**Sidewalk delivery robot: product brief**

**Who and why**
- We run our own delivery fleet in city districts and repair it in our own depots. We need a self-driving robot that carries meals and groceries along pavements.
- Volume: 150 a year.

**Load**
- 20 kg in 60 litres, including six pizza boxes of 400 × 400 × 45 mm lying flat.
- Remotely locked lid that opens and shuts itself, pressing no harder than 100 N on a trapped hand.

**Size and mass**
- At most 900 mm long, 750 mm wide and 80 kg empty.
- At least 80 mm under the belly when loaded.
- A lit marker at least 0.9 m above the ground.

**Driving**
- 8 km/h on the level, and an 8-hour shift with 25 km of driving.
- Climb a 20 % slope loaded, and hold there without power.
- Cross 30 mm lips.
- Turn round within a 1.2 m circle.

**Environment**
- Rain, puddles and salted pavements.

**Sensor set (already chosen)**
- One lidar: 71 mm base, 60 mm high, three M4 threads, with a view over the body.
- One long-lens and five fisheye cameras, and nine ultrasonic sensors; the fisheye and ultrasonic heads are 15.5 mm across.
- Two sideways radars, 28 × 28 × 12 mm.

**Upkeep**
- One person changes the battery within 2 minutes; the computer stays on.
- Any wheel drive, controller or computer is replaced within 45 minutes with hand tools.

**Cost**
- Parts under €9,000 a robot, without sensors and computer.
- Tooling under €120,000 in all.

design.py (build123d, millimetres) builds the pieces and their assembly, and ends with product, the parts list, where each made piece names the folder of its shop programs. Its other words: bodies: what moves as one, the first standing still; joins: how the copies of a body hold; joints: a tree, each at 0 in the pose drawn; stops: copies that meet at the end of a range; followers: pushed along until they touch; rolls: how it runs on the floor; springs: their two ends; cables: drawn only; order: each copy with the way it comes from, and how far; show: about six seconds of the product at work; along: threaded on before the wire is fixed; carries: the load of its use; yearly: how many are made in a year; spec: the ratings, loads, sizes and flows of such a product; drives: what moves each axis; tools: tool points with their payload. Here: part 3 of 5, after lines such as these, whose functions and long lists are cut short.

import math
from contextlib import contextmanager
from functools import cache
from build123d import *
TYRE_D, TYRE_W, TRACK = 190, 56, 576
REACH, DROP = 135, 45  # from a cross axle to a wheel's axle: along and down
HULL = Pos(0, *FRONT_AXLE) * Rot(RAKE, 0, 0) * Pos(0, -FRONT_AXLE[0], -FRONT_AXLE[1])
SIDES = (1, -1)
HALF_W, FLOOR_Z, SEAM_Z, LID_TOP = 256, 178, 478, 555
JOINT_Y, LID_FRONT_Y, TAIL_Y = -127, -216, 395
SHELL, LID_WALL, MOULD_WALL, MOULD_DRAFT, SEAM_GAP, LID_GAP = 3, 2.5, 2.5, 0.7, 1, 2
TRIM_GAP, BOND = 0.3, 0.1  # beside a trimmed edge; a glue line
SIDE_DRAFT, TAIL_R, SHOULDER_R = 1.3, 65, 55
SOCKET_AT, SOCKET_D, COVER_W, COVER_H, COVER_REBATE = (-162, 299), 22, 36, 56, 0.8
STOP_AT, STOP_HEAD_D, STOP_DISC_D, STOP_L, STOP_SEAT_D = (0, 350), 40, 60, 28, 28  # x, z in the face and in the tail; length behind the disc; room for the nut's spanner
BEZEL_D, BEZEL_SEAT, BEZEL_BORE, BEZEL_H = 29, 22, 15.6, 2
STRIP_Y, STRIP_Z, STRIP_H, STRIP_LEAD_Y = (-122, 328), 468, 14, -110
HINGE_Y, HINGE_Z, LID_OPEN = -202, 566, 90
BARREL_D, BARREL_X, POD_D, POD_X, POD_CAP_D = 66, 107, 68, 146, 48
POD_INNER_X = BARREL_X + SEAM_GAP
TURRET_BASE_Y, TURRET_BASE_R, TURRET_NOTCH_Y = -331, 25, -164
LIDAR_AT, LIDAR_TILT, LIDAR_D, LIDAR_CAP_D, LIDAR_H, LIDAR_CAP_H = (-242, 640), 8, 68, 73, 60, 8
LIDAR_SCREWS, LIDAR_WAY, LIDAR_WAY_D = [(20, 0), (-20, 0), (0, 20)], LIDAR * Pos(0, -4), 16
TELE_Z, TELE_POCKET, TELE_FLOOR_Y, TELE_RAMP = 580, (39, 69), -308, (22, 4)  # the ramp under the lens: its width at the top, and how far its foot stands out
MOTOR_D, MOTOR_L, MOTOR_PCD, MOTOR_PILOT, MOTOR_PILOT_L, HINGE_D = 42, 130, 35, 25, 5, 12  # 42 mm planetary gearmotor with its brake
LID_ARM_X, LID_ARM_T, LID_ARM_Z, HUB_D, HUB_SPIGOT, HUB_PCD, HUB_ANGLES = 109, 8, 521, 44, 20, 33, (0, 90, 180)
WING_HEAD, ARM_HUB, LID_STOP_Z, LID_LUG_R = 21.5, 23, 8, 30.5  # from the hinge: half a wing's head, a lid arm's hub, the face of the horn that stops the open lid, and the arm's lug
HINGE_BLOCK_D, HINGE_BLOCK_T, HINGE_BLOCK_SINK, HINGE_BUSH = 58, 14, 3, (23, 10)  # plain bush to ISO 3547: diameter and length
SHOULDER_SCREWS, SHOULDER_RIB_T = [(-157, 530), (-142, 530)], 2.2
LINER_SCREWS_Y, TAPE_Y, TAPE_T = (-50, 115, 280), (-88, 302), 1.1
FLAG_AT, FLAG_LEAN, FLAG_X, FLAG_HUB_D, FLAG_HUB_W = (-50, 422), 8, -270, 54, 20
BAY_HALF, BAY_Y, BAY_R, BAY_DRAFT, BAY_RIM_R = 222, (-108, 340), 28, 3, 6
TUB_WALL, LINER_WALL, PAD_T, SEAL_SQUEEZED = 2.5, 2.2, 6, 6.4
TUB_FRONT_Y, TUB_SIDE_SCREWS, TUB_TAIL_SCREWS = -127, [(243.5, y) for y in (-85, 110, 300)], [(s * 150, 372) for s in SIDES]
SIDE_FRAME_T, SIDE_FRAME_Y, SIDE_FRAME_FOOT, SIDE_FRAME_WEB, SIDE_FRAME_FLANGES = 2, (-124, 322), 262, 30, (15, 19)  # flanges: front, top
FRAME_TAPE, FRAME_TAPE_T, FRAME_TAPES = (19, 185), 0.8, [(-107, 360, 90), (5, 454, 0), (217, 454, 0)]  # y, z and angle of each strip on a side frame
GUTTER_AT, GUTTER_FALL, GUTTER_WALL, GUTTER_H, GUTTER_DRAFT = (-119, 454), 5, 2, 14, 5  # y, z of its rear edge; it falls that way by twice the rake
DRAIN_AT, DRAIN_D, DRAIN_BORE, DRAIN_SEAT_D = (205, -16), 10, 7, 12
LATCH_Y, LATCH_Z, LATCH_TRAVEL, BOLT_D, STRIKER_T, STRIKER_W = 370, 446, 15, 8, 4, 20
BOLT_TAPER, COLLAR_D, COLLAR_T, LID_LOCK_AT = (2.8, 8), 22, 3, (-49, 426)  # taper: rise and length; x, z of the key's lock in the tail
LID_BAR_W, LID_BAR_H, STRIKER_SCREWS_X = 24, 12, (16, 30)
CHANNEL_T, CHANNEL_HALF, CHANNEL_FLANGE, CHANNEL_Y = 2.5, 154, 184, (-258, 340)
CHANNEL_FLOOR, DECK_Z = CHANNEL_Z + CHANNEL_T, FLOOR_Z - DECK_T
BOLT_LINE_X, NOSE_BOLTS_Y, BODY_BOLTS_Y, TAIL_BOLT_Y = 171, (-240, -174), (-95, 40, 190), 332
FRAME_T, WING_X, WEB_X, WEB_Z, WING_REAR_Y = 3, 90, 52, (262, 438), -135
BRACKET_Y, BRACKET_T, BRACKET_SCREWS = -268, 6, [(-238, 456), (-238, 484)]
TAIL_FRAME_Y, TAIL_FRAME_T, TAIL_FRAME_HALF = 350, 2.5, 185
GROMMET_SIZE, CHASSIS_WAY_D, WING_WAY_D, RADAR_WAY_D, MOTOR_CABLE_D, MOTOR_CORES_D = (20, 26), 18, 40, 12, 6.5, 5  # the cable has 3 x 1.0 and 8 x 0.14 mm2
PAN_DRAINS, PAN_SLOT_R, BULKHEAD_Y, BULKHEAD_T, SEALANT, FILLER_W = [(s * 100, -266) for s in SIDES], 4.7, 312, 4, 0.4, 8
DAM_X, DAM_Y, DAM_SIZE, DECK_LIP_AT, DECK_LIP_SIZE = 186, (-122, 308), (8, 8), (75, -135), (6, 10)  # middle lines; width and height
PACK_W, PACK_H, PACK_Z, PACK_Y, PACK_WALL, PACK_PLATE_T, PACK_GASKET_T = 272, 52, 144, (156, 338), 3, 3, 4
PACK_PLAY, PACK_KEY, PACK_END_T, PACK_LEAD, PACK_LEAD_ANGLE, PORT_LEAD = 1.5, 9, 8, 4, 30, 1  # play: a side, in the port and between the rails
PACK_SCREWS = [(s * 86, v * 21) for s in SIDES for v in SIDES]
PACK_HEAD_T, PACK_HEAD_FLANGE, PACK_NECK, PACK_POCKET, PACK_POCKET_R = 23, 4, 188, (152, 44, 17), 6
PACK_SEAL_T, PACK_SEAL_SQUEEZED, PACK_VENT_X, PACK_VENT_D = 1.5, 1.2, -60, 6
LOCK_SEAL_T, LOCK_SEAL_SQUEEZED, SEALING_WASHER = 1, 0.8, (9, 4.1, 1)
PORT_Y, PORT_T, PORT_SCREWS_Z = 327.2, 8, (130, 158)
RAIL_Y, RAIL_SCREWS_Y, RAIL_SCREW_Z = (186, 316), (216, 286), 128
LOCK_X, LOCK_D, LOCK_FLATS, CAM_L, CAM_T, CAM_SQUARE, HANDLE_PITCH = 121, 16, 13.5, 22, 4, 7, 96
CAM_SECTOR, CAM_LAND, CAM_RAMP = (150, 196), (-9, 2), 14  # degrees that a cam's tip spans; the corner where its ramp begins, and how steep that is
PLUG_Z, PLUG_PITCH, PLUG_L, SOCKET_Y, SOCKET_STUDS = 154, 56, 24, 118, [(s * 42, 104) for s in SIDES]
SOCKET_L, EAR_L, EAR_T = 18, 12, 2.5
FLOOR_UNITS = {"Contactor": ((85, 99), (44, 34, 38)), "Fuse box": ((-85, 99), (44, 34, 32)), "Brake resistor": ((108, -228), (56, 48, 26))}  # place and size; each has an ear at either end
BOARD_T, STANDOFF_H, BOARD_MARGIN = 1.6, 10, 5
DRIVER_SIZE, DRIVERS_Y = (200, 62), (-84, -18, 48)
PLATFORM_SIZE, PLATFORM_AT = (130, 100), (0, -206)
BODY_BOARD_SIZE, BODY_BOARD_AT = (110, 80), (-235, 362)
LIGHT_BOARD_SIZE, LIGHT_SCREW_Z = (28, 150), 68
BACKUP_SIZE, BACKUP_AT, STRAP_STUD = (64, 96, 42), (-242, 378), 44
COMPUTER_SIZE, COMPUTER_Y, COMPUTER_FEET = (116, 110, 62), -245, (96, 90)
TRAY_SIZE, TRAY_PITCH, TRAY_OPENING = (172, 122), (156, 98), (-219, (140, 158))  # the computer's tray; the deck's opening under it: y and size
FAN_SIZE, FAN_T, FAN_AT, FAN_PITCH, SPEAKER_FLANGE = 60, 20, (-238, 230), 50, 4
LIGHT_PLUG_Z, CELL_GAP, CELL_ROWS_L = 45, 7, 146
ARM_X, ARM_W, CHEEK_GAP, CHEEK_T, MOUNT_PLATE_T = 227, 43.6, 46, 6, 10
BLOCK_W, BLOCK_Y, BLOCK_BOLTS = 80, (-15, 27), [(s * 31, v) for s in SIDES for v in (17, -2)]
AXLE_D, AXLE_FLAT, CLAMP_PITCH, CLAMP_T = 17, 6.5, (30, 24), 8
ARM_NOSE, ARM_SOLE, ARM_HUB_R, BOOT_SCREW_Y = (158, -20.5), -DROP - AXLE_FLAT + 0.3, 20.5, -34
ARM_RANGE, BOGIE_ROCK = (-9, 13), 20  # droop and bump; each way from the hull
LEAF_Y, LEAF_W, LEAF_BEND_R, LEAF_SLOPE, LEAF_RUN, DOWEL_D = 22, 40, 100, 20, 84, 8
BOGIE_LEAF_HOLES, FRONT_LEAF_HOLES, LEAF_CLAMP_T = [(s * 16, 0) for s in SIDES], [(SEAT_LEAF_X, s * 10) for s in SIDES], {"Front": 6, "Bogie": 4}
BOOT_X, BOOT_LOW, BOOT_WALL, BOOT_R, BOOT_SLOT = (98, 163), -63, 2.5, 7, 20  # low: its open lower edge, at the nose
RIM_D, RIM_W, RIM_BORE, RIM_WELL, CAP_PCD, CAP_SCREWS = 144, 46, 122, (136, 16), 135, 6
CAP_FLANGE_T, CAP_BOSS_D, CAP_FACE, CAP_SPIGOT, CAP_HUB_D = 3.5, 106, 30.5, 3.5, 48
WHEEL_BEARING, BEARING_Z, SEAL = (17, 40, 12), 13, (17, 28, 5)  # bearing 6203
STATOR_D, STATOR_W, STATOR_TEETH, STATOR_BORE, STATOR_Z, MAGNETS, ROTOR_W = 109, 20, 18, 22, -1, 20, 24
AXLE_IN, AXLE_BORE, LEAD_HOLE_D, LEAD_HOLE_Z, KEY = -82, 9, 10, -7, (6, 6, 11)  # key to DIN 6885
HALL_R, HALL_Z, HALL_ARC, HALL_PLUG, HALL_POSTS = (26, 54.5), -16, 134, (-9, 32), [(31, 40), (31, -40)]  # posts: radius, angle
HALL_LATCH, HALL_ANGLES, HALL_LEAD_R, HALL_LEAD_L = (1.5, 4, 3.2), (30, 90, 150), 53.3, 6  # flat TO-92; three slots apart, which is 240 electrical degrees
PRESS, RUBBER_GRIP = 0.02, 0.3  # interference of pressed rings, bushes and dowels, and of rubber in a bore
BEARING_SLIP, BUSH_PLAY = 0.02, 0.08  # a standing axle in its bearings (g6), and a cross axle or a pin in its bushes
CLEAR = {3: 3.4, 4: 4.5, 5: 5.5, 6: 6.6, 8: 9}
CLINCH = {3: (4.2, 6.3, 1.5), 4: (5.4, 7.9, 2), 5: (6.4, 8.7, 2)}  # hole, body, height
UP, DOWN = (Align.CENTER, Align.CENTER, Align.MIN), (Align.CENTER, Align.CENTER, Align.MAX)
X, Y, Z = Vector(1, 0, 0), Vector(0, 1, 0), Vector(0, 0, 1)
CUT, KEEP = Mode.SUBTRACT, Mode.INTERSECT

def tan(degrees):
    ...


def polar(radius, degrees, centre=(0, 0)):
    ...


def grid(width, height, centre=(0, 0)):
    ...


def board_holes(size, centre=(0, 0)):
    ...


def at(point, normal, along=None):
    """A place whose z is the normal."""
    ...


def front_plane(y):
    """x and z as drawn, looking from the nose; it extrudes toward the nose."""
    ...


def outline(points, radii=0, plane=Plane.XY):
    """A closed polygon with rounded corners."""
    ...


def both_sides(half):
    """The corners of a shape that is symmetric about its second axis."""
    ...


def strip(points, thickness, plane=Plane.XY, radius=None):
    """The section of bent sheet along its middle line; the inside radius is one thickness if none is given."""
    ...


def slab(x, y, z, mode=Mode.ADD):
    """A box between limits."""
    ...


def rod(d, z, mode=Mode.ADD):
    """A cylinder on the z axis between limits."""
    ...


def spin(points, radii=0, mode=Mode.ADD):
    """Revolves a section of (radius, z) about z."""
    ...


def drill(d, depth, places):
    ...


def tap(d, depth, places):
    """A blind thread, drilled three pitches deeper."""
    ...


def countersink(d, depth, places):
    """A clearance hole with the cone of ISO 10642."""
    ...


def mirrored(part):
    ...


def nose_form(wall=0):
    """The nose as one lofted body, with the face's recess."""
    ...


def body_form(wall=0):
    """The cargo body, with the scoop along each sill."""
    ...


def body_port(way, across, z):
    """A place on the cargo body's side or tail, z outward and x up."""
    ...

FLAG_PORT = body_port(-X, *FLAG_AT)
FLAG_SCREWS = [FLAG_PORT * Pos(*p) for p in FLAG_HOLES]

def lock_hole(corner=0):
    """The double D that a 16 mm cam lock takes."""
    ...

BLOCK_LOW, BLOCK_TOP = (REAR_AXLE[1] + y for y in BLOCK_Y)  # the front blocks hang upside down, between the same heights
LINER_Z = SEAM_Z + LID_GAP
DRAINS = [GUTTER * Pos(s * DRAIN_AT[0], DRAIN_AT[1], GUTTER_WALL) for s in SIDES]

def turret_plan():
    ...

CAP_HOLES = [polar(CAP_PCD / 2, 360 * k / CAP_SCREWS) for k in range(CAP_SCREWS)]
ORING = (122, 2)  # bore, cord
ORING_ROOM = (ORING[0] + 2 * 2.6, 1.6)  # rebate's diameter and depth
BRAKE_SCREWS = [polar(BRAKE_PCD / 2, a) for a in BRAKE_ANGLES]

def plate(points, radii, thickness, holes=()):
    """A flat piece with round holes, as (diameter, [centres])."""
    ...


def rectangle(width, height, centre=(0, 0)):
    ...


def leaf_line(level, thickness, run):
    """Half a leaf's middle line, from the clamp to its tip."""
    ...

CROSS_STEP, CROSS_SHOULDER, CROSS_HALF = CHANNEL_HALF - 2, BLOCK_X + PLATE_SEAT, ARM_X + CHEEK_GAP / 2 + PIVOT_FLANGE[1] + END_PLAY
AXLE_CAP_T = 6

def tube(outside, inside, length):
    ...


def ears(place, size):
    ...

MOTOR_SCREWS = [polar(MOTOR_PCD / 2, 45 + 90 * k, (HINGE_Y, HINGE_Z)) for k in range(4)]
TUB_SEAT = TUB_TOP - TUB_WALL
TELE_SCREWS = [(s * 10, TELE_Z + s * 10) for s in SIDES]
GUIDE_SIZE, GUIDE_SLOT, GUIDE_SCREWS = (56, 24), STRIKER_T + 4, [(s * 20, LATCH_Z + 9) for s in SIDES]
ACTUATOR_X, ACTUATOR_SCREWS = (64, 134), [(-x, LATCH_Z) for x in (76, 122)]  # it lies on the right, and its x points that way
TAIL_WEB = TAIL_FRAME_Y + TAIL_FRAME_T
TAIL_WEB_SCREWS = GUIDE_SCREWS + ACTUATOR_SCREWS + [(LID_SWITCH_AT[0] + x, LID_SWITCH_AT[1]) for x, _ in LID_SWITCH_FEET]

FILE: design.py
def make_tail_frame():
    t, mid, foot = TAIL_FRAME_T, TAIL_FRAME_T / 2, FLOOR_Z + SHELL
    line = [(TAIL_BOLT_Y - 12, foot + mid), (TAIL_FRAME_Y + mid, foot + mid), (TAIL_FRAME_Y + mid, TUB_SEAT - mid), (TAIL_Y - 7, TUB_SEAT - mid)]
    with BuildPart() as frame:
        extrude(strip(line, t, Plane.YZ), TAIL_FRAME_HALF, both=True)
        with BuildSketch(front_plane(TAIL_WEB)):
            with Locations((0, 312)):
                RectangleRounded(310, 200, 25)
        extrude(amount=t, mode=CUT)
        slab((-6, 6), (LATCH_Y - STRIKER_W / 2 - 2, TAIL_Y), (TUB_SEAT - t, TUB_SEAT), CUT)
        drill(CLEAR[5], t, [(s * BOLT_LINE_X, TAIL_BOLT_Y, foot + t) for s in SIDES])
        drill(CLEAR[4], t, [at((x, TAIL_WEB, z), Y) for x, z in TAIL_WEB_SCREWS])
        drill(CLINCH[4][0], t, [(*p, TUB_SEAT) for p in TUB_TAIL_SCREWS])
    return frame.part


SIDE_WALL = Plane(body_port(X, 0, 0).position, Y, X - Z * tan(SIDE_DRAFT)).offset(-SHELL - FRAME_TAPE_T - SIDE_FRAME_T / 2)  # the middle of a side frame's web


def make_left_side_frame():
    """Bonded inside the cargo body's top and front edges with foam tape, on which the skin grows and shrinks. The tub is screwed to both frames, and so closes the body to a box."""
    t, mid, bend, (front, rear) = SIDE_FRAME_T, SIDE_FRAME_T / 2, 2 * SIDE_FRAME_T, SIDE_FRAME_Y
    on_wall = lambda z: (SIDE_WALL.origin.X + (z - SIDE_WALL.origin.Z) * tan(SIDE_DRAFT), z)
    post, rail, shoulder, start = front + SIDE_FRAME_WEB, TUB_SEAT - SIDE_FRAME_WEB, STRIP_Z - 10, STRIP_LEAD_Y + 10
    pad = (FLAG_AT[0] + 35, FLAG_AT[1] - 35)
    web = [(front + bend, SIDE_FRAME_FOOT), (post, SIDE_FRAME_FOOT), (post, pad[1] - 40), pad, (pad[0], shoulder), (front + bend, shoulder)]
    with BuildPart() as frame:
        extrude(outline(web, [0, 8, 20, 20, 0, 0], SIDE_WALL), mid, both=True)
        extrude(strip([on_wall(rail), on_wall(TUB_SEAT - mid), (on_wall(TUB_SEAT)[0] - SIDE_FRAME_FLANGES[1], TUB_SEAT - mid)], t, front_plane(start)), rear - start, dir=Y)
        foot = Plane(SIDE_WALL.from_local_coords((0, SIDE_FRAME_FOOT)), Y, SIDE_WALL.y_dir)
        extrude(strip([(post - 10, 0), (front + mid, 0), (front + mid, SIDE_FRAME_FLANGES[0] - mid)], t, foot), shoulder - SIDE_FRAME_FOOT, dir=foot.z_dir)
        drill(CLINCH[4][0], t, [(*p, TUB_SEAT) for p in TUB_SIDE_SCREWS])
    return frame.part


def make_right_side_frame():
    """It also carries the flag."""
    with BuildPart() as frame:
        add(mirrored(make_left_side_frame()))
        drill(CLEAR[4], 8, FLAG_SCREWS)
        drill(15, 8, [FLAG_PORT])  # well clear of the lead, which the skin's own hole guides
    return frame.part


PAD_SIZE = (316, 380, 20)


def make_floor_pad():
    with BuildPart() as pad:
        plate(rectangle(*PAD_SIZE[:2], (0, 110)), PAD_SIZE[2], PAD_T)
    return pad.part


def make_lid_seal():
    """A lip that stands 9 high, drawn as the lid folds it outward. That takes 15 N a metre: 27 N in all, which the lid's weight gives."""
    def ring(grow, z):
        return outline(rectangle(2 * (BAY_HALF + grow), BAY_Y[1] - BAY_Y[0] + 2 * grow, (0, sum(BAY_Y) / 2)), BAY_R + grow, Plane.XY.offset(z))

    inner, outer, foot, lip, top = 7, 16, 1.5, 2.5, SEAL_SQUEEZED + RUBBER_GRIP
    with BuildPart() as seal:
        extrude(ring(outer, 0), foot, dir=Z)
        loft([ring(inner + lip + 1, foot), ring(outer, top)], ruled=True)
        loft([ring(inner, 0), ring(inner, foot), ring(outer - lip, top)], ruled=True, mode=CUT)
    return seal.part


# ======== Lid arms and latch
LID_BAR_SCREWS = [(LATCH_Y + s * 6.5, LID_ARM_Z + LID_BAR_H / 2 - 6) for s in SIDES]
HUB_SCREWS = [polar(HUB_PCD / 2, a) for a in HUB_ANGLES]
LID_ARM_TOP = LID_TOP - LID_WALL - TAPE_T

def make_lid_arm():
    """x runs back, y up; the fork drops over the hinge's shaft, and the lug on it meets the bearing's horn when the lid is open."""
    hub, top, bar_low, hinge = ARM_HUB, LID_ARM_TOP, LID_ARM_Z - 8, (HINGE_Y, HINGE_Z)
    lug_y, lug_angle = HINGE_Y + LID_STOP_Z, math.degrees(math.acos(LID_STOP_Z / LID_LUG_R))
    corners = [(HINGE_Y - hub, HINGE_Z - 20), (HINGE_Y + 10, HINGE_Z - 20), (HINGE_Y + 14, LID_ARM_Z), (LATCH_Y - 24, LID_ARM_Z), (LATCH_Y - 18, bar_low), (LATCH_Y + 13, bar_low), (LATCH_Y + 13, 529), (TAIL_Y - 72, top),
               (JOINT_Y + 25, top), (HINGE_Y + hub + 5, 537), polar(LID_LUG_R, 25, hinge), polar(LID_LUG_R, 50, hinge), polar(LID_LUG_R, lug_angle, hinge), (lug_y, HINGE_Z + hub), (HINGE_Y - hub, HINGE_Z + hub)]
    with BuildPart() as arm:
        plate(corners, [3, 0, 8, 6, 4, 3, 4, 40, 40, 5, 20, 20, 0, 1, hub], LID_ARM_T, [(4, SHOULDER_SCREWS), (CLEAR[4], LID_BAR_SCREWS)])
        with BuildSketch():
            with Locations((HINGE_Y, HINGE_Z - 15)):
                SlotCenterToCenter(30, HUB_SPIGOT + 0.3, rotation=90)
            with Locations([((a + b) / 2, (LID_ARM_Z + top) / 2) for a, b in zip(LINER_SCREWS_Y, LINER_SCREWS_Y[1:])]):
                SlotOverall(130, 14)
        extrude(amount=LID_ARM_T, mode=CUT)
        drill(5, LID_ARM_T, [(HINGE_Y + x, HINGE_Z + y, LID_ARM_T) for x, y in HUB_SCREWS])
        tap(4, 10, [at((y, LID_ARM_Z, LID_ARM_T / 2), -Y) for y in LINER_SCREWS_Y])
    return arm.part


HUB_T, HUB_KEYWAY = 5, (4, 7.8)  # keyway to DIN 6885 for a 4 mm key: width, and floor from the axis


def hub_blank(end_x):
    """z = 0 bears on the lid arm. The spigot runs in the bearing's bush, and ends half a millimetre short of a face at end_x."""
    r, length = (HUB_SPIGOT - BUSH_PLAY) / 2, LID_ARM_X + LID_ARM_T - end_x - 0.5
    spin([(0, HUB_T), (HUB_D / 2, HUB_T), (HUB_D / 2, 0), (r, 0), (r, 0.5 - length), (r - 0.5, -length), (0, -length)])
    countersink(5, HUB_T, [(x, y, HUB_T) for x, y in HUB_SCREWS])


def make_drive_hub():
    """Its spigot faces the gearmotor's pilot, and with the idler's keeps the lid central."""
    with BuildPart() as hub:
        hub_blank(WING_X + MOTOR_PILOT_L)
        rod(HINGE_D, (-HUB_D, HUB_T), CUT)
        slab((-HUB_KEYWAY[0] / 2, HUB_KEYWAY[0] / 2), (0, -HUB_KEYWAY[1]), (-HUB_D, HUB_T), CUT)
    return hub.part


def make_idler_hub():
    with BuildPart() as hub:
        hub_blank(WING_X + FRAME_T)
    return hub.part


HINGE_SCREWS = [(y - HINGE_Y, z - HINGE_Z) for y, z in MOTOR_SCREWS]
HORN_H, HINGE_BORE, HINGE_RECESS = LID_ARM_X + LID_ARM_T - WING_X - FRAME_T, HINGE_BUSH[0] - 2 * PRESS, MOTOR_PILOT_L - FRAME_T + 0.5


def make_hinge_bearing():
    """On the outside of each wing's head; z = 0 on the wing, x toward the tail. It carries the lid's hub, so that the gearmotor's shaft takes torque alone,
    and its horn stops the open lid: 100 N at the lid's edge is 1.2 kN and 35 MPa on each horn."""
    with BuildPart() as bearing:
        rod(HINGE_BLOCK_D, (0, HINGE_BLOCK_T))
        with BuildSketch(Plane.XY.offset(HINGE_BLOCK_T)):
            Circle(HINGE_BLOCK_D / 2)
            with Locations((-ARM_HUB - 0.7, 0)):
                Rectangle(HINGE_BLOCK_D, 2 * LID_STOP_Z, align=(Align.MAX, Align.CENTER), mode=KEEP)
        extrude(amount=HORN_H - HINGE_BLOCK_T)
        rod(HINGE_BORE, (0, HINGE_BLOCK_T), CUT)
        rod(MOTOR_PILOT, (0, HINGE_RECESS), CUT)
        seats = [(*p, HINGE_BLOCK_T) for p in HINGE_SCREWS]
        drill(CLEAR[4], HINGE_BLOCK_T, seats)
        drill(8, HINGE_BLOCK_SINK, seats)
    return bearing.part


LID_BAR_Z = LID_BAR_SCREWS[0][1]


def make_lid_bar():
    with BuildPart() as bar:
        Box(2 * LID_ARM_X, LID_BAR_W, LID_BAR_H)
        tap(4, 14, [at((s * LID_ARM_X, y - LATCH_Y, 0), s * X) for s in SIDES for y, _ in LID_BAR_SCREWS])
        drill(5, LID_BAR_H, [(x, 0, LID_BAR_H / 2) for x in STRIKER_SCREWS_X])
    return bar.part


def make_striker():
    top, end = LID_BAR_Z - LID_BAR_H / 2 - STRIKER_T / 2, LATCH_Z - 11
    with BuildPart() as striker:
        extrude(strip([(STRIKER_SCREWS_X[1] + 9, top), (0, top), (0, end)], STRIKER_T, Plane.XZ), STRIKER_W / 2, both=True)
        chamfer(striker.edges().group_by(Axis.Z)[0].filter_by(Axis.X), 4)
        with BuildSketch(Plane.YZ):  # 1 of play under the bolt, and 2 or more on its other sides
            with Locations((0, LATCH_Z - BOLT_D / 2 - 1)):
                RectangleRounded(BOLT_D + 4, BOLT_D + 4, BOLT_D / 2, align=(Align.CENTER, Align.MIN))
        extrude(amount=STRIKER_T, both=True, mode=CUT)
        drill(CLEAR[5], STRIKER_T, [(x, 0, top + STRIKER_T / 2) for x in STRIKER_SCREWS_X])
    return striker.part


def make_latch_guide():
    """x along the bolt, y up, z = 0 on the tail frame; the striker drops into the slot."""
    bolt = LATCH_Y - TAIL_WEB
    with BuildPart() as guide:
        slab((-GUIDE_SIZE[0] / 2, GUIDE_SIZE[0] / 2), (-9, GUIDE_SIZE[1] - 9), (0, bolt + 9))
        slab((-GUIDE_SLOT / 2, GUIDE_SLOT / 2), (-20, 20), (4, 40), CUT)
        drill(BOLT_D, GUIDE_SIZE[0], [at((GUIDE_SIZE[0] / 2, 0, bolt), X)])
        tap(4, 8, [at((x, z - LATCH_Z, 0), -Z) for x, z in GUIDE_SCREWS])
    return guide.part


CAM_THROW = polar(CAM_L, CAM_SECTOR[0] - 90)[0]  # of the turned cam's leading corner, past its lock's middle
BOLT_X = (GUIDE_SLOT / 2 - LATCH_TRAVEL, CAM_THROW - LID_LOCK_AT[0] - LATCH_TRAVEL)  # drawn back, by the actuator or the key, its nose is flush with the slot


def make_latch_bolt():
    """Its taper catches a lid that only lies on its seal, and draws it down."""
    r, length = BOLT_D / 2 - 0.025, BOLT_X[1] - BOLT_X[0]
    with BuildPart() as bolt:
        spin([(0, 0), (r - BOLT_TAPER[0], 0), (r, BOLT_TAPER[1]), (r, length), (0, length)])
        tap(4, 9, [(0, 0, length)])
    return bolt.part


def make_bolt_collar():
    """Clamped between the bolt and the actuator's rod. With no power, the cam of the lock in the tail pushes it back."""
    return tube(COLLAR_D, CLEAR[4], COLLAR_T)


# ======== Battery drawer
PACK_L = PACK_Y[1] - PACK_Y[0]
CAM_Y = PORT_Y - CAM_T / 2
CASE_Z, CASE_L = PACK_HEAD_T + PACK_SEAL_SQUEEZED, PACK_L - PACK_HEAD_T - 2 * PACK_SEAL_SQUEEZED  # z runs forward from the plate
CAM_SEAT = PORT_Y - PACK_Y[1] - PACK_PLATE_T - LOCK_SEAL_SQUEEZED  # from under a lock's head


def pack_section(grow=0):
    """The case's outside: corners and their radii. Its upper corners are cut off, as are the port's, so that it can't go in upside down."""
    w, h, key = PACK_W / 2 + grow, PACK_H / 2 + grow, PACK_KEY + grow * (1 - tan(22.5))
    return both_sides([(w, -h), (w, h - key), (w - key, h)]), 2


def pack_corners(grow=0):
    """The inside of the case, with a rib for each screw between two cells: corners and their radii."""
    side, rib_x, rib = pack_section(grow - PACK_WALL)[0][:3], PACK_SCREWS[0][0], 4 - grow
    h, tip = side[-1][1], PACK_SCREWS[0][1] - rib
    ribs, radii = [(rib_x - rib, h), (rib_x - rib, tip), (rib_x + rib, tip), (rib_x + rib, h)], [1, rib - 0.2, rib - 0.2, 1]
    return both_sides([(a, -b) for a, b in ribs] + side + ribs[::-1]), 2 * (radii + [1, 1, 1] + radii)


def make_pack_case():
    """An extrusion with no opening but its two ends."""
    with BuildPart() as case:
        extrude(outline(*pack_section()), CASE_L, dir=Z)
        extrude(outline(*pack_corners()), CASE_L, dir=Z, mode=CUT)
        tap(4, 14, [at((*p, z), way) for p in PACK_SCREWS for z, way in ((0, -Z), (CASE_L, Z))])
    return case.part


def make_pack_seal():
    """On each end of the case, squeezed by a fifth. It rings the four screws too, whose threads are blind."""
    with BuildPart() as seal:
        plate(*pack_section(-0.2), PACK_SEAL_T, [(CLEAR[4], PACK_SCREWS)])
        extrude(outline(*pack_corners(-1)), PACK_SEAL_T, dir=Z, mode=CUT)
    return seal.part


PLUG_SCREWS = [(s * PLUG_PITCH / 2, PLUG_Z - PACK_Z) for s in SIDES]
HANDLE_SCREWS = [(s * HANDLE_PITCH / 2, 0) for s in SIDES]
HATCH = (PACK_W + 18, PACK_H + 10)


def make_pack_head():
    """Shuts the case's rear end; z = 0 on the plate. The locks and their cams stand in the open on either side of its neck, outside the cells' room."""
    neck = PACK_HEAD_T - PACK_HEAD_FLANGE
    with BuildPart() as head:
        plate(rectangle(PACK_NECK, PACK_H), 4, neck)
        extrude(outline(*pack_section(), Plane.XY.offset(neck)), PACK_HEAD_FLANGE, dir=Z)
        extrude(outline(rectangle(*PACK_POCKET[:2]), PACK_POCKET_R, Plane.XY.offset(PACK_HEAD_T)), PACK_POCKET[2], dir=-Z, mode=CUT)
        drill(CLEAR[4], PACK_HEAD_T, [(*p, PACK_HEAD_T) for p in PACK_SCREWS])
        drill(10, 3.5, [at((*p, 0), -Z) for p in HANDLE_SCREWS])
    return head.part


def make_pack_end():
    """The drawer's nose; its taper finds the port from 6 aside."""
    with BuildPart() as end:
        plate(pack_section()[0], PACK_LEAD + 1, PACK_END_T - PACK_LEAD / tan(PACK_LEAD_ANGLE))
        extrude(end.faces().sort_by(Axis.Z)[-1], PACK_LEAD / tan(PACK_LEAD_ANGLE), taper=PACK_LEAD_ANGLE)
        drill(CLEAR[4], PACK_END_T, [(*p, PACK_END_T) for p in PACK_SCREWS + PLUG_SCREWS])
        drill(9, PACK_END_T - PACK_PLATE_T, [(*p, PACK_END_T) for p in PACK_SCREWS])
        drill(14, PACK_END_T, [(0, PLUG_Z - PACK_Z, PACK_END_T)])
        drill(PACK_VENT_D, PACK_END_T, [(PACK_VENT_X, 0, PACK_END_T)])
    return end.part


def make_pack_plate():
    with BuildPart() as hatch:
        plate(rectangle(*HATCH), 5, PACK_PLATE_T, [(CLEAR[4], PACK_SCREWS + HANDLE_SCREWS)])
        with BuildSketch():
            with Locations([(s * LOCK_X, 0) for s in SIDES]):
                add(lock_hole())
        extrude(amount=PACK_PLATE_T, mode=CUT)
    return hatch.part


def make_lock_cam():
    """Its leading side is ramped by 2, so that the key draws the drawer on to its gasket."""
    with BuildPart() as cam:
        with BuildSketch():
            with BuildLine():
                tip = CenterArc((0, 0), CAM_L, CAM_SECTOR[0], CAM_SECTOR[1] - CAM_SECTOR[0])
                FilletPolyline(tip @ 1, (8, -7), (8, 7), tip @ 0, radius=4)
            make_face()
            Rectangle(CAM_SQUARE + 0.2, CAM_SQUARE + 0.2, mode=CUT)
        extrude(amount=CAM_T)
        x, y = CAM_LAND
        extrude(outline([(y, CAM_T), (y - 10, CAM_T), (y - 10, CAM_T - 10 * tan(CAM_RAMP))], plane=Plane.YZ.offset(x)), CAM_L, dir=-X, mode=CUT)
    return cam.part


def make_pack_gasket():
    """On the drawer's plate. Soft EPDM foam, 15 kPa as squeezed: 20 N on each lock."""
    with BuildPart() as gasket:
        plate(rectangle(*HATCH), 5, PACK_GASKET_T)
        extrude(outline(*pack_section(0.3)), PACK_GASKET_T, dir=Z, mode=CUT)
    return gasket.part


PORT_HALF = CHANNEL_HALF - CHANNEL_T - 0.15


def port_blank():
    low, top = CHANNEL_FLOOR + 0.2 - PACK_Z, DECK_Z - 0.3 - PACK_Z
    with BuildPart() as blank:
        plate(both_sides([(PORT_HALF, low), (PORT_HALF, top)]), [3.5, 1, 1, 3.5], PORT_T)
        extrude(outline(*pack_section(PACK_PLAY)), PORT_T, dir=Z, mode=CUT)
    return blank.part


def make_battery_port():
    """Closes the chassis's rear end; the drawer's gasket and locks bear on it."""
    with BuildPart() as port:
        add(port_blank())
        chamfer(port.faces().sort_by(Axis.Z)[-1].inner_wires()[0].edges(), PORT_LEAD)
        tap(4, 9, [at((s * PORT_HALF, z - PACK_Z, PORT_T / 2), s * X) for s in SIDES for z in PORT_SCREWS_Z])
    return port.part


def rail_section():
    wall, side, sole = CHANNEL_HALF - CHANNEL_T, PACK_W / 2 + PACK_PLAY, PACK_Z - PACK_H / 2
    return [(side - 16, CHANNEL_FLOOR), (wall - 3, CHANNEL_FLOOR), (wall, CHANNEL_FLOOR + 3), (wall, RAIL_SCREW_Z + 6), (side + 2, RAIL_SCREW_Z + 6), (side, RAIL_SCREW_Z + 4), (side, sole), (side - 16, sole)]


def make_rail():
    with BuildPart() as rail:
        extrude(outline(rail_section(), plane=Plane.XZ), (RAIL_Y[1] - RAIL_Y[0]) / 2, both=True)
        tap(4, 9.5, [at((CHANNEL_HALF - CHANNEL_T, y - sum(RAIL_Y) / 2, RAIL_SCREW_Z), X) for y in RAIL_SCREWS_Y])
    return rail.part


def make_socket_bracket():
    t, mid = CHANNEL_T, CHANNEL_T / 2
    with BuildPart() as bracket:
        extrude(strip([(SOCKET_STUDS[0][1] - 10, CHANNEL_FLOOR + mid), (SOCKET_Y + mid, CHANNEL_FLOOR + mid), (SOCKET_Y + mid, PLUG_Z + 16)], t, Plane.YZ), SOCKET_STUDS[0][0] + 7, both=True)
        drill(CLEAR[4], t, [(x, y, CHANNEL_FLOOR + t) for x, y in SOCKET_STUDS] + [at((x, SOCKET_Y, PLUG_Z), -Y) for x, _ in PLUG_SCREWS])
        with BuildSketch(front_plane(SOCKET_Y + t)):
            with Locations((0, PLUG_Z)):
                SlotOverall(36, 14)
        extrude(amount=t, mode=CUT)
    return bracket.part


STRAP_T = 1.5


def make_backup_strap():
    """A hat over the pack, with a tab down each of its ends."""
    mid, top = STRAP_T / 2, BACKUP_SIZE[2] + STRAP_T / 2
    side, end = (size / 2 + 0.5 + mid for size in BACKUP_SIZE[:2])
    with BuildPart() as strap:
        extrude(strip(both_sides([(STRAP_STUD + 7, mid), (side, mid), (side, top)]), STRAP_T, Plane.XZ), 20, both=True)
        extrude(strip([(-end, top - 14), (-end, top), (end, top), (end, top - 14)], STRAP_T, Plane.YZ), 12, both=True)
        drill(CLEAR[4], STRAP_T, [(s * STRAP_STUD, 0, STRAP_T) for s in SIDES])
    return strap.part


# ======== Boards, bare
def board(size, holes):
    with BuildPart() as bare:
        plate(rectangle(*size), 2, BOARD_T, [(3.2, holes)])
    return bare.part


def make_wheel_controller():
    return board(DRIVER_SIZE, board_holes(DRIVER_SIZE))


def make_platform_board():
    return board(PLATFORM_SIZE, board_holes(PLATFORM_SIZE))


def make_body_controller():
    return board(BODY_BOARD_SIZE, board_holes(BODY_BOARD_SIZE))


def make_light_board():
    return board(LIGHT_BOARD_SIZE, [(0, s * LIGHT_SCREW_Z) for s in SIDES])


# ======== Bought parts
HEADS = {  # diameter and height of the head, and the key, by thread
    "ISO4762": {3: (5.5, 3, 2.5), 4: (7, 4, 3), 5: (8.5, 5, 4), 6: (10, 6, 5), 8: (13, 8, 6)},
    "ISO7380": {3: (5.7, 1.65, 2), 4: (7.6, 2.2, 2.5), 5: (9.5, 2.75, 3), 6: (10.5, 3.3, 4)},
    "ISO10642": {4: (8.96, 2.48, 2.5), 5: (11.2, 3.1, 3), 6: (13.44, 3.72, 4), 8: (17.92, 4.96, 5)}}


def make_screw(standard, d, length):
    across, height, key = HEADS[standard][d]
    r, top = across / 2, 0 if standard == "ISO10642" else height
    head = {"ISO4762": [(d / 2, 0), (r, 0), (r, height)], "ISO7380": [(d / 2, 0), (r, 0), (r, 0.15 * height), (0.8 * r, 0.7 * height), (0.45 * r, height)], "ISO10642": [(d / 2, -height), (r, 0)]}[standard]
    with BuildPart() as screw:
        spin([(0, -length), (d / 2, -length), *head, (0, top)])
        with BuildSketch(Plane.XY.offset(top)):
            RegularPolygon(key / 2, 6, major_radius=False)
        extrude(amount=-0.55 * height, mode=CUT)
    return screw.part


def make_clinch_nut(d):
    hole, across, height = CLINCH[d]
    with BuildPart() as nut:
        spin([(d / 2, -0.9), (hole / 2, -0.9), (hole / 2, 0), (across / 2, 0), (across / 2, height), (d / 2, height)])
    return nut.part


def make_lock_nut():
    with BuildPart() as nut:
        with BuildSketch():
            RegularPolygon(3.5, 6, major_radius=False)
            Circle(2, mode=CUT)
        extrude(amount=5)
    return nut.part


def make_pin(d, z):
    with BuildPart() as pin:
        rod(d, z)
    return pin.part


def make_insert():
    with BuildPart() as insert:
        spin([(2, 0), (2.5, 0), (2.5, -6), (2, -6)])
    return insert.part


def make_board_rest():
    height = STANDOFF_H - CHANNEL_T
    with BuildPart() as rest:
        spin([(0, 0), (5, 0), (5, 0.8 - height), (4.2, -height), (0, -height)])
    return rest.part


WASHERS = {4: (9, 4.3, 0.8), 5: (10, 5.3, 1)}


def ring_section(seat, race, width):
    """A bearing's ring, chamfered where it meets its seat."""
    corner = 0.6
    way = math.copysign(corner, race - seat)
    with BuildPart() as ring:
        spin([(seat, corner), (seat + way, 0), (race, 0), (race, width), (seat + way, width), (seat, width - corner)])
    return ring.part


def make_inner_ring(bearing):
    bore, outside, width = bearing
    return ring_section(bore / 2, bore / 2 + 0.16 * (outside - bore), width)


def make_outer_ring(bearing):
    bore, outside, width = bearing
    return ring_section(outside / 2, bore / 2 + 0.16 * (outside - bore) + 0.25, width)


def make_bush(bore, sleeve, flange):
    """z = 0 under the flange."""
    with BuildPart() as bush:
        spin([(bore / 2, flange[1]), (flange[0] / 2, flange[1]), (flange[0] / 2, 0), (sleeve[0] / 2, 0), (sleeve[0] / 2, -sleeve[1]), (bore / 2, -sleeve[1])])
    return bush.part


def make_shaft_seal():
    lip, r, h = (SEAL[0] - 2 * RUBBER_GRIP) / 2, (SEAL[1] + RUBBER_GRIP) / 2, SEAL[2]
    with BuildPart() as seal:
        spin([(r, 0), (r, h), (lip + 0.9, h), (lip, h - 3), (lip + 1.2, h - 3.5), (lip + 2, h - 1.5), (r - 1.5, h - 1.5), (r - 1.5, 0)])
    return seal.part


def make_sealing_cap():
    r, h = (SEAL[1] + RUBBER_GRIP) / 2, SEAL[2]
    with BuildPart() as cap:
        spin([(r, 0), (r, h), (0, h), (0, h - 1.5), (r - 1.5, h - 1.5), (r - 1.5, 0)])
    return cap.part


def make_o_ring():
    with BuildPart() as ring:
        Torus((ORING[0] + ORING[1]) / 2, ORING[1] / 2)
    return ring.part


def make_grommet(hole, wall, bore):
    """z = 0 on the wall's outside."""
    r, mouth = hole / 2, bore / 2 + 1
    with BuildPart() as grommet:
        spin([(mouth, 1.5), (r + 1, 1.5), (r + 1.5, 0), (r, 0), (r, -wall), (r + 1, -wall), (r, -wall - 1.5), (mouth, -wall - 1.5), (bore / 2, -wall / 2)])
    return grommet.part


def make_pan_grommet():
    """z = 0 on the pan's outside. It stays on its cable when the pan is lowered."""
    (width, height), lip = GROMMET_SIZE, 1.5
    with BuildPart() as grommet:
        extrude(outline(rectangle(width, height), PAN_SLOT_R), SHELL, dir=-Z)
        for z in (0, -SHELL - lip):
            extrude(outline(rectangle(width + 2 * lip, height), 2, Plane.XY.offset(z)), lip, dir=Z)
        with Locations((0, 0, -SHELL / 2)):
            Cylinder(MOTOR_CABLE_D / 2, 20, rotation=(0, 45, 0), mode=CUT)
    return grommet.part


FILLER_SIZE = (FILLER_W, BLOCK_W + 1, DECK_Z - CHANNEL_T - BLOCK_TOP + RUBBER_GRIP)


def make_floor_dam():
    """It keeps the water that runs down inside the skin in the two sills, and ends just ahead of their drains; the tub squeezes it by a quarter."""
    half = [(HALF_W, DAM_Y[0]), (DAM_X, DAM_Y[0]), (DAM_X, DAM_Y[1])]
    with BuildPart() as dam:
        extrude(strip(both_sides(half), DAM_SIZE[0], Plane.XY.offset(FLOOR_Z + SHELL)), DAM_SIZE[1], dir=Z)
        add(body_form(SHELL), mode=KEEP)
    return dam.part


def make_deck_lip():
    """An upstand round the harness's way through the deck, from the computer's tray back."""
    half = [(DECK_LIP_AT[0], COMPUTER_Y + TRAY_SIZE[1] / 2), DECK_LIP_AT]
    with BuildPart() as lip:
        extrude(strip(both_sides(half), DECK_LIP_SIZE[0], Plane.XY.offset(FLOOR_Z), 12), DECK_LIP_SIZE[1], dir=Z)
    return lip.part


def make_drain_hose():
    """z = 0 on the gutter's floor; it hangs through the deck, and ends outside the pan."""
    r, wall, length = DRAIN_SEAT_D / 2, GUTTER_WALL, DRAINS[0].position.Z - DECK_Z + 5
    with BuildPart() as hose:
        spin([(0, 0.6), (r + 1, 0.6), (r + 2, 0), (r, 0), (r, -wall), (r + 1, -wall), (r, -wall - 1.5), (0, -wall - 1.5)])
        with Locations(Rot(GUTTER_FALL, 0, 0)):
            Cylinder(DRAIN_D / 2, length, align=DOWN)
            Cylinder(DRAIN_BORE / 2, 2 * length, mode=CUT)
    return hose.part


def make_axle_gland():
    """z = 0 on the axle's end; it seals and grips the cable."""
    r, bore = (AXLE_BORE + RUBBER_GRIP) / 2, MOTOR_CABLE_D / 2
    with BuildPart() as gland:
        spin([(bore, 4), (bore + 1.5, 4), (r + 2, 1), (r + 2, 0), (r, 0), (r, -6), (r - 0.5, -7), (bore, -7)])
    return gland.part


def make_lead_bush():
    """Lines the axle's cross hole down to the bore."""
    r, bore, length = (LEAD_HOLE_D + RUBBER_GRIP) / 2, AXLE_BORE / 2, 7
    with BuildPart() as bush:
        spin([(bore, 1), (r + 0.6, 1), (r + 0.6, 0), (r, 0), (r, -length), (bore, -length)])
    return bush.part


def make_turret_seal():
    """Tape on the edge of the turret's base, in its seam with the nose."""
    squeeze = 0.4
    half = [(POD_INNER_X + squeeze, TURRET_BASE_Y - SEAM_GAP - squeeze), (POD_INNER_X + squeeze, HINGE_Y - POD_D / 2 - 5)]
    corner = TURRET_BASE_R + SEAM_GAP + squeeze
    with BuildPart() as seal:
        extrude(outline(both_sides(half), [corner, 0, 0, corner], Plane.XY.offset(SEAM_Z + 6)), 60, dir=Z)
        extrude(turret_plan(), 70, dir=Z, taper=MOULD_DRAFT, mode=CUT)
        add(nose_form(1), mode=KEEP)
        add(nose_form(SHELL), mode=CUT)
    return seal.part


def make_shoulder_seal():
    """An L-section stuck under the nose's edge; the lid's shoulder shuts a third of the way into its short leg."""
    across, up, leg = (POD_X + 2, 300), (LINER_Z, 600), 2.5
    with BuildPart() as edge:
        slab(across, (LID_FRONT_Y - 10, LID_FRONT_Y + BOND), up)
        add(nose_form(SHELL + 2 * BOND), mode=CUT)
    with BuildPart() as seal:
        slab(across, (LID_FRONT_Y - 6, LID_FRONT_Y + leg), up)
        add(nose_form(1), mode=KEEP)
        add([nose_form(SHELL + 4), edge.part], mode=CUT)
    return seal.part


def make_lidar():
    """Its base, and the window that the beams sweep."""
    with BuildPart() as lidar:
        spin([(0, 0), (LIDAR_D / 2 + 1.5, 0), (LIDAR_D / 2 + 1.5, 3), (LIDAR_D / 2, 3), (LIDAR_D / 2, LIDAR_H - LIDAR_CAP_H), (0, LIDAR_H - LIDAR_CAP_H)])
        drill(4, 8, [at((*p, 0), -Z) for p in LIDAR_SCREWS])
    return lidar.part


def make_lidar_cap():
    with BuildPart() as cap:
        spin([(0, LIDAR_H - LIDAR_CAP_H), (LIDAR_CAP_D / 2, LIDAR_H - LIDAR_CAP_H), (LIDAR_CAP_D / 2, LIDAR_H), (0, LIDAR_H)], [0, 0, 2, 0])
    return cap.part


SENSOR_NECK = 14  # from a bezel's bearing face to the body behind the wall


def make_sonar():
    """z = 0 is its bezel's bearing face."""
    with BuildPart() as sonar:
        spin([(0, 0.5), (BEZEL_BORE / 2 - 0.05, 0.5), (BEZEL_BORE / 2 - 0.05, -4), (10, -4), (10, -22), (0, -22)], [0, 0.8, 0, 0, 1, 0])
        slab((0, 15), (-4.5, 4.5), (-22, -SENSOR_NECK - 1))  # keyed socket
    return sonar.part


def make_fisheye():
    r = BEZEL_BORE / 2 - 0.05
    with BuildPart() as camera:
        spin([(0, 7), (r, 7), (r, -4), (10, -4), (10, -SENSOR_NECK), (0, -SENSOR_NECK)], [0, r - 0.5, 0, 0, 0, 0])
        slab((-11.5, 11.5), (-11.5, 11.5), (-SENSOR_NECK - 14, -SENSOR_NECK))
        with Locations(at((11.5, 0, -SENSOR_NECK - 8), X)):
            Cylinder(4, 5, align=UP)  # coaxial socket
    return camera.part


def make_tele_camera():
    """z = 0 on the bracket, looking along z."""
    with BuildPart() as camera:
        slab((-14.5, 14.5), (-14.5, 14.5), (0, 16))
        spin([(0, 16), (10, 16), (10, BRACKET_Y - TELE_FLOOR_Y - 5), (0, BRACKET_Y - TELE_FLOOR_Y - 5)])
        drill(3, 7, [at((x, z - TELE_Z, 0), -Z) for x, z in TELE_SCREWS])
    return camera.part


def make_unit(size, d, holes, edge=3):
    """A boxed unit standing on z = 0, with threads in its underside."""
    with BuildPart() as unit:
        plate(rectangle(*size[:2]), edge, size[2])
        if holes:
            drill(d, 8, [at((*p, 0), -Z) for p in holes])
    return unit.part


def make_computer():
    base = 34
    with BuildPart() as computer:
        add(make_unit((*COMPUTER_SIZE[:2], base), 4, grid(*COMPUTER_FEET)))
        with Locations((0, 0, base)), GridLocations(1, 8, 1, 13):
            Box(COMPUTER_SIZE[0] - 6, 2, COMPUTER_SIZE[2] - base, align=UP)
    return computer.part


def make_fan():
    with BuildPart() as fan:
        plate(rectangle(FAN_SIZE, FAN_SIZE), 4, FAN_T, [(FAN_SIZE - 3, [(0, 0)]), (4.3, grid(FAN_PITCH, FAN_PITCH))])
        rod(24, (2, FAN_T - 2))
        with Locations((0, 0, FAN_T / 2)), PolarLocations(FAN_SIZE / 3, 7):
            Box(FAN_SIZE / 3, 12, 1.2, rotation=(35, 0, 0))
    return fan.part


def make_speaker():
    with BuildPart() as speaker:
        plate(rectangle(FAN_SIZE, FAN_SIZE), 4, SPEAKER_FLANGE, [(4.3, grid(FAN_PITCH, FAN_PITCH))])
        spin([(0, SPEAKER_FLANGE), (25, SPEAKER_FLANGE), (16, 14), (16, 24), (0, 24)])
        spin([(0, 0), (25, 0), (8, 7), (0, 7)], mode=CUT)
    return speaker.part


def make_gearmotor():
    """z = 0 is its mounting face."""
    pilot = (MOTOR_PILOT - 0.04) / 2
    with BuildPart() as motor:
        spin([(0, -MOTOR_L), (18, -MOTOR_L), (18, 14 - MOTOR_L), (MOTOR_D / 2 - 0.5, 14 - MOTOR_L), (MOTOR_D / 2 - 0.5, -46), (MOTOR_D / 2, -46), (MOTOR_D / 2, 0), (pilot, 0), (pilot, MOTOR_PILOT_L),
              (HINGE_D / 2 + 0.05, MOTOR_PILOT_L), (HINGE_D / 2 + 0.05, -10), (12.1, -10), (12.1, -14), (0, -14)])
        drill(4, 8, [(*p, 0) for p in HINGE_SCREWS])
    return motor.part


def make_gearmotor_shaft():
    end = LID_ARM_X + LID_ARM_T + HUB_T - 1 - WING_X
    with BuildPart() as shaft:
        spin([(0, -14), (12, -14), (12, -10), (HINGE_D / 2 - 0.01, -10), (HINGE_D / 2 - 0.01, end - 0.5), (HINGE_D / 2 - 0.5, end), (0, end)])
        slab((-1.99, 1.99), (0, -7.5), (end - 18, end - 1))
    return shaft.part


def make_actuator():
    """x along the bolt, y up, z = 0 on the tail frame."""
    axis = at((0, 0, LATCH_Y - TAIL_WEB), X)
    with BuildPart() as case:
        slab(ACTUATOR_X, (-11, 11), (0, LATCH_Y - TAIL_WEB + 9))
        with Locations(axis * Pos(0, 0, ACTUATOR_X[0])):
            Cylinder(3.05, 30, align=UP, mode=CUT)
        drill(4, 8, [at((-x, z - LATCH_Z, 0), -Z) for x, z in ACTUATOR_SCREWS])
    return case.part


def make_actuator_rod():
    """z = 0 at the shoulder that bears on the bolt's collar."""
    with BuildPart() as plunger:
        rod(4, (-10, 0))
        rod(6, (0, ACTUATOR_X[0] + 30 - LATCH_TRAVEL - BOLT_X[1] - COLLAR_T))
    return plunger.part


def make_cell_module():
    """Two rows of 12 x 2 cells lie lengthwise (258 x 43 x 146); the last two cells and the protection board lie across, in the head's pocket."""
    rows = PACK_L - CELL_GAP - CELL_ROWS_L
    with BuildPart() as cells:
        extrude(outline(*pack_corners(-BOND)).moved(Pos(0, 0, rows)), CELL_ROWS_L, dir=Z)
        extrude(outline(rectangle(PACK_POCKET[0] - 1, PACK_POCKET[1] - 1), PACK_POCKET_R, Plane.XY.offset(CELL_GAP)), rows - CELL_GAP, dir=Z)
    return cells.part


def make_lock_barrel():
    """z = 0 under its head."""
    with BuildPart() as barrel:
        spin([(5.05, 2), (LOCK_D / 2 + 1, 2), (LOCK_D / 2 + 2, 0), (LOCK_D / 2, 0), (LOCK_D / 2, CAM_SEAT + 0.1), (5.05, CAM_SEAT + 0.1)])
        for s in SIDES:
            slab((-LOCK_D, LOCK_D), (s * LOCK_FLATS / 2, s * LOCK_D), (CAM_SEAT, 0), CUT)
    return barrel.part


def make_lock_plug():
    with BuildPart() as plug:
        spin([(0, 3), (6, 3), (6, 2), (5, 2), (5, CAM_SEAT), (0, CAM_SEAT)])
        slab((-CAM_SQUARE / 2, CAM_SQUARE / 2), (-CAM_SQUARE / 2, CAM_SQUARE / 2), (CAM_SEAT - CAM_T + 0.2, CAM_SEAT))
        slab((-0.8, 0.8), (-3.5, 3.5), (-4, 3), CUT)
        drill(4, 7, [at((0, 0, CAM_SEAT - CAM_T + 0.2), -Z)])
    return plug.part


def make_lock_ring():
    with BuildPart() as nut:
        with BuildSketch():
            RegularPolygon(9.5, 6, major_radius=False)
            Circle(LOCK_D / 2, mode=CUT)
        extrude(amount=4)
    return nut.part


def make_handle():
    with BuildPart() as handle:
        half = HANDLE_PITCH / 2
        extrude(strip([(-half, 0), (-half, 24), (half, 24), (half, 0)], 8, Plane.XZ, 4), 5, both=True)
        drill(4, 9, [at((*p, 0), -Z) for p in HANDLE_SCREWS])
    return handle.part


PLUG_PINS = [(s * 9, 0) for s in SIDES]


def make_pack_plug():
    """z = 0 on the drawer's front plate. The live half has the sleeves, behind funnels that find the pins."""
    with BuildPart() as plug:
        add(make_unit((PLUG_PITCH + 12, 20, PLUG_L), 4, [(x, 0) for x, _ in PLUG_SCREWS]))
        mouths = [(*p, PLUG_L) for p in PLUG_PINS]
        drill(5.05, 16, mouths)
        with Locations(*mouths):
            Cone(2, 4, 3, align=DOWN, mode=CUT)
    return plug.part

def make_pack_socket():
    """z = 0 on its bracket; its pins float 2 each way in their housing."""
    collar = PACK_Y[0] - PACK_END_T - PLUG_L - 0.5 - SOCKET_Y
    with BuildPart() as socket:
        extrude(outline(rectangle(PLUG_PITCH + 12, 20), 3), SOCKET_L, dir=-Z)
        extrude(outline(rectangle(32, 12), 5.5), collar, dir=Z)
        with Locations([(*p, collar) for p in PLUG_PINS]):
            Cylinder(2.5, 14, align=UP)
        chamfer(socket.edges().group_by(Axis.Z)[-1], 1)
        drill(4, 8, [(x, 0, 0) for x, _ in PLUG_SCREWS])
    return socket.part


def make_floor_unit(name):
    size = FLOOR_UNITS[name][1]
    with BuildPart() as unit:
        add(make_unit(size, 0, []))
        plate(rectangle(size[0] + 2 * EAR_L, 14), 3, EAR_T, [(CLEAR[4], ears((0, 0), size))])
    return unit.part


def make_service_socket():
    """z = 0 at its mouth."""
    with BuildPart() as socket:
        spin([(7, 0), (SOCKET_D / 2 - 0.05, 0), (SOCKET_D / 2 - 0.05, -20), (0, -20), (0, -9), (7, -9)])
    return socket.part


def make_stop_button():
    """Its body and yellow disc; z = 0 under the disc."""
    r, disc = LOCK_D / 2, STOP_DISC_D / 2
    with BuildPart() as button:
        spin([(0, 10), (11, 10), (11, 2), (disc, 2), (disc, 0), (r, 0), (r, -12), (r - 0.5, -12), (r - 0.5, -STOP_L), (0, -STOP_L)])
    return button.part


def make_stop_button_head():
    with BuildPart() as head:
        spin([(0, 10), (STOP_HEAD_D / 2, 10), (STOP_HEAD_D / 2, 21), (0, 26)], [0, 1, 5, 0])
    return head.part


def make_light_strip():
    with BuildPart() as light:
        extrude(outline([(-STRIP_H / 2, 0), (STRIP_H / 2, 0), (STRIP_H / 2, 3), (-STRIP_H / 2, 3)], [0, 0, 2, 2], Plane.XZ), (STRIP_Y[1] - STRIP_Y[0]) / 2, both=True)
    return light.part


# ======== The build, step by step: where each copy lies, what it moves with, and how it goes in
PLACES, BODIES, JOINS, JOINTS, STOPS, FOLLOWERS, SPRINGS, DRIVES, WHEELS = {}, {"hull": []}, [], [], [], [], [], [], []
BENCHES = [[]]  # the order of assembly, and the groups being built aside
SCREW_KINDS = {"Cap": "ISO4762", "Button": "ISO7380", "Countersunk": "ISO10642"}
FLIP, ABOUT_FACE = Rot(180, 0, 0), Rot(0, 180, 0)


def way_in(frame, way=Z):
    return (frame * Pos(way)).position - frame.position


def listed(vector):
    return [round(v, 5) for v in vector]


def hull_at(point, normal=Z, along=None):
    return HULL * at(point, normal, along)


def move(way, travel):
    return {"path": [listed(leg) for leg in way]} if isinstance(way, list) else {"from": listed(way), "travel": travel}


def copy(piece, place, body="hull"):
    PLACES.setdefault(piece, []).append(place)
    name = f"{piece}-{len(PLACES[piece])}"
    BODIES.setdefault(body, []).append(name)
    return name


def step(names, way=None, travel=0):
    BENCHES[-1].append({"put": names, **(move(way, travel) if way is not None else {})})


def put(piece, place, travel=0, way=None, body="hull", join=None):
    """One copy, which comes in along its own z if no way is given; with no travel it is the first of its group."""
    name = copy(piece, place, body)
    step([name], way if way is not None or not travel else way_in(place), travel)
    if join:
        JOINS.append([name, *join])
    return name


def put_all(piece, places, travel, way=1, body="hull", join=None):
    """Copies that come in along (or against) their own z, those of one direction in one step."""
    names, steps = [copy(piece, place, body) for place in places], {}
    for name, place in zip(names, places):
        steps.setdefault(tuple(listed(way_in(place, Z * way))), []).append(name)
    for direction, together in steps.items():
        step(together, direction, travel)
    JOINS.extend([name, *join] for name in names if join)
    return names


def screws(kind, d, length, places, body="hull"):
    return put_all(f"{kind} screw M{d}x{length}", places, length + 2, body=body)


def washered(d, length, places, body="hull"):
    put_all(f"Washer M{d}", places, 4, body=body)
    screws("Button", d, length, [place * Pos(0, 0, WASHERS[d][2]) for place in places], body)


def bolted(length, places, grip):
    """M4 screws through a unit and its wall, with lock nuts."""
    screws("Button", 4, length, places)
    put_all("Lock nut M4", [place * Pos(0, 0, -grip) * FLIP for place in places], 12)


def clinch(d, places, sheet):
    put_all(f"Clinch nut M{d}", places, 4, join=(sheet, "press"))


def inserts(places, piece):
    put_all("Insert M4", places, 8, join=(piece, "press"))


@contextmanager
def group(name, way=None, travel=0, **words):
    """What is put inside is built aside, and then goes in as one."""
    BENCHES.append([])
    yield
    steps = BENCHES.pop()
    BENCHES[-1] += [{"group": name, "steps": steps}, {"put": ["@" + name], **(move(way, travel) if way is not None else {}), **words}]


def unit(parts, way=None, travel=0):
    """The parts of one bought unit, as (piece, place, body)."""
    names = [copy(*part) for part in parts]
    step(names, way, travel)
    return names


def hinge(name, on, frame, **words):
    JOINTS.append({"name": name, "type": "hinge", "on": on, "moves": name, "at": listed(frame.position), "axis": listed(way_in(frame)), **words})


UPWARD, REARWARD = way_in(HULL), way_in(HULL, Y)


def fit_end_cap(wheel, label, end, arm):
    with group(f"{wheel} {label} cap", way_in(end), 20):
        cap = put("End cap", end, body=wheel)
        seat = end * Pos(0, 0, BEARING_Z)
        _, outer = unit([("Bearing 6203 inner ring", seat, arm), ("Bearing 6203 outer ring", seat, wheel)], way_in(end, -Z), 16)
        JOINS.append([outer, cap, "press"])
        put("O-ring", end * Pos(0, 0, RIM_W / 2 - ORING_ROOM[1] / 2), 14, way_in(end, -Z), wheel)
    screws("Countersunk", 4, 12, [end * Pos(*p, RIM_W / 2 + CAP_FLANGE_T) for p in CAP_HOLES], wheel)
    return cap


def build_wheel(name, arm, side, centre):
    hub, tread = at(centre, side * X, side * Y), at(centre, -X, -Y)  # the whole motor turns with the side; only the tread runs one way on both
    with group(name, side * X, 90):
        rim = put("Rim", hub, body=name)
        magnets = put("Magnet ring", hub, 40, body=name, join=(rim, "glue"))
        inner_cap = fit_end_cap(name, "inner", hub * ABOUT_FACE, arm)
        with group(name + " stator", side * X, 110):  # the axle runs in the inner bearing before the magnets draw the stator
            axle = put("Wheel axle", hub, body=arm)
            put("Key", hub, 8, -Z, arm)
            put("Lead bush", hub * at((0, 12, LEAD_HOLE_Z), Y), 8, body=arm, join=(axle, "press"))
            put("Axle gland", hub * Pos(0, 0, AXLE_IN) * FLIP, 10, body=arm, join=(axle, "press"))
            stator, _ = unit([("Stator", hub, arm), ("Winding", hub, arm)], side * X, 45)
            JOINS.append([stator, axle, "glue"])  # retaining compound; the key takes the torque
            unit([("Brake", hub, arm), ("Brake disc", hub, name)], side * X, 20)
            screws("Cap", 3, 30, [hub * Pos(*p, STATOR_Z - STATOR_W / 2) * FLIP for p in BRAKE_SCREWS], arm)
            put_all("Hall latch", [hub * Rot(0, 0, a) * Pos(0, 0, HALL_Z) for a in HALL_ANGLES], 10, -1, arm, join=(stator, "glue"))
            board_at = hub * Pos(0, 0, HALL_Z - BOARD_T)
            put("Hall board", board_at, 70, -side * X, arm)
            screws("Button", 3, 6, [board_at * Pos(*polar(r, 90 + a)) * FLIP for r, a in HALL_POSTS], arm)
        cap = fit_end_cap(name, "outer", hub, arm)
        put("Shaft seal", hub * ABOUT_FACE * Pos(0, 0, CAP_FACE - SEAL[2]), 65, body=name, join=(inner_cap, "press"))  # over a thin sleeve that covers the axle's flat
        put("Sealing cap", hub * Pos(0, 0, CAP_FACE - SEAL[2]), 8, body=name, join=(cap, "press"))
        tyre = put("Tyre", tread, 60, side * X, name, join=(rim, "press"))
        put("Hub cap", hub, 8, body=name, join=(cap, "snap"))
    clamp = at(centre - X * side * (TRACK / 2 - ARM_X) - Z * AXLE_FLAT, -Z, Y)
    put("Axle clamp", clamp, 12, body=arm)
    screws("Button", 6, 18, [clamp * Pos(*p, CLAMP_T) for p in grid(*CLAMP_PITCH)], arm)
    hinge(name, arm, at(centre, X))
    DRIVES.append({"joint": name, "by": [stator, magnets], "rated": 4, "peak": 15, "speed": 1340, "brake": True})  # direct drive, 8 km/h; kerbs and turns on the spot (8 N m) last seconds
    WHEELS.append([name, tyre])
    wire_wheel(arm, side, hub, ("front", "middle", "rear").index(name.split()[1]))


def fit_boot(frame, body):
    put("Boot", frame, 70, way_in(frame, X), body)
    screws("Button", 4, 12, [frame * at((BOOT_X[1], BOOT_SCREW_Y, 0), X)], body)


def fit_leaves(kind, frame, thickness, holes, way, travel, body):
    leaves = [put(f"{kind} {rank} leaf", frame, travel, way, body) for rank in ("main", "second", "top")]
    clamp = frame * at((0, LEAF_Y + 3 * thickness, 0), Y, X)
    put(f"{kind} leaf clamp", clamp, 20, body=body)
    screws("Button", 6, 20 if kind == "Front" else 16, [clamp * Pos(x, -z, LEAF_CLAMP_T[kind]) for x, z in holes], body)
    return leaves


def leaf_tip(frame, level, thickness, run):
    """Where a leaf bears on the dowel, or on the leaf below it."""
    return listed((frame * Pos(*leaf_line(level - 0.5, thickness, min(run, LEAF_RUN))[1])).position)


def arm_joint(name, on, frame, pivot, arm, buffer):
    hinge(name, on, frame * Pos(*pivot), range=list(ARM_RANGE))
    STOPS.extend({"joint": name, "at": angle, "between": [arm, buffer]} for angle in ARM_RANGE)


def swing(side, axle, way):
    """A suspension frame: x toward the wheel, y up."""
    return at((HULL * Pos(side * ARM_X, *axle)).position, way * X, way * Y)


def wheel_centre(side, frame):
    return (frame * Pos(REACH, -DROP)).position + X * side * (TRACK / 2 - ARM_X)


def close_axle(side, axle):
    end = hull_at((side * CROSS_HALF, *axle), side * X)
    put("Axle cap", end, 10)
    screws("Countersunk", 8, 20, [end * Pos(0, 0, AXLE_CAP_T)])
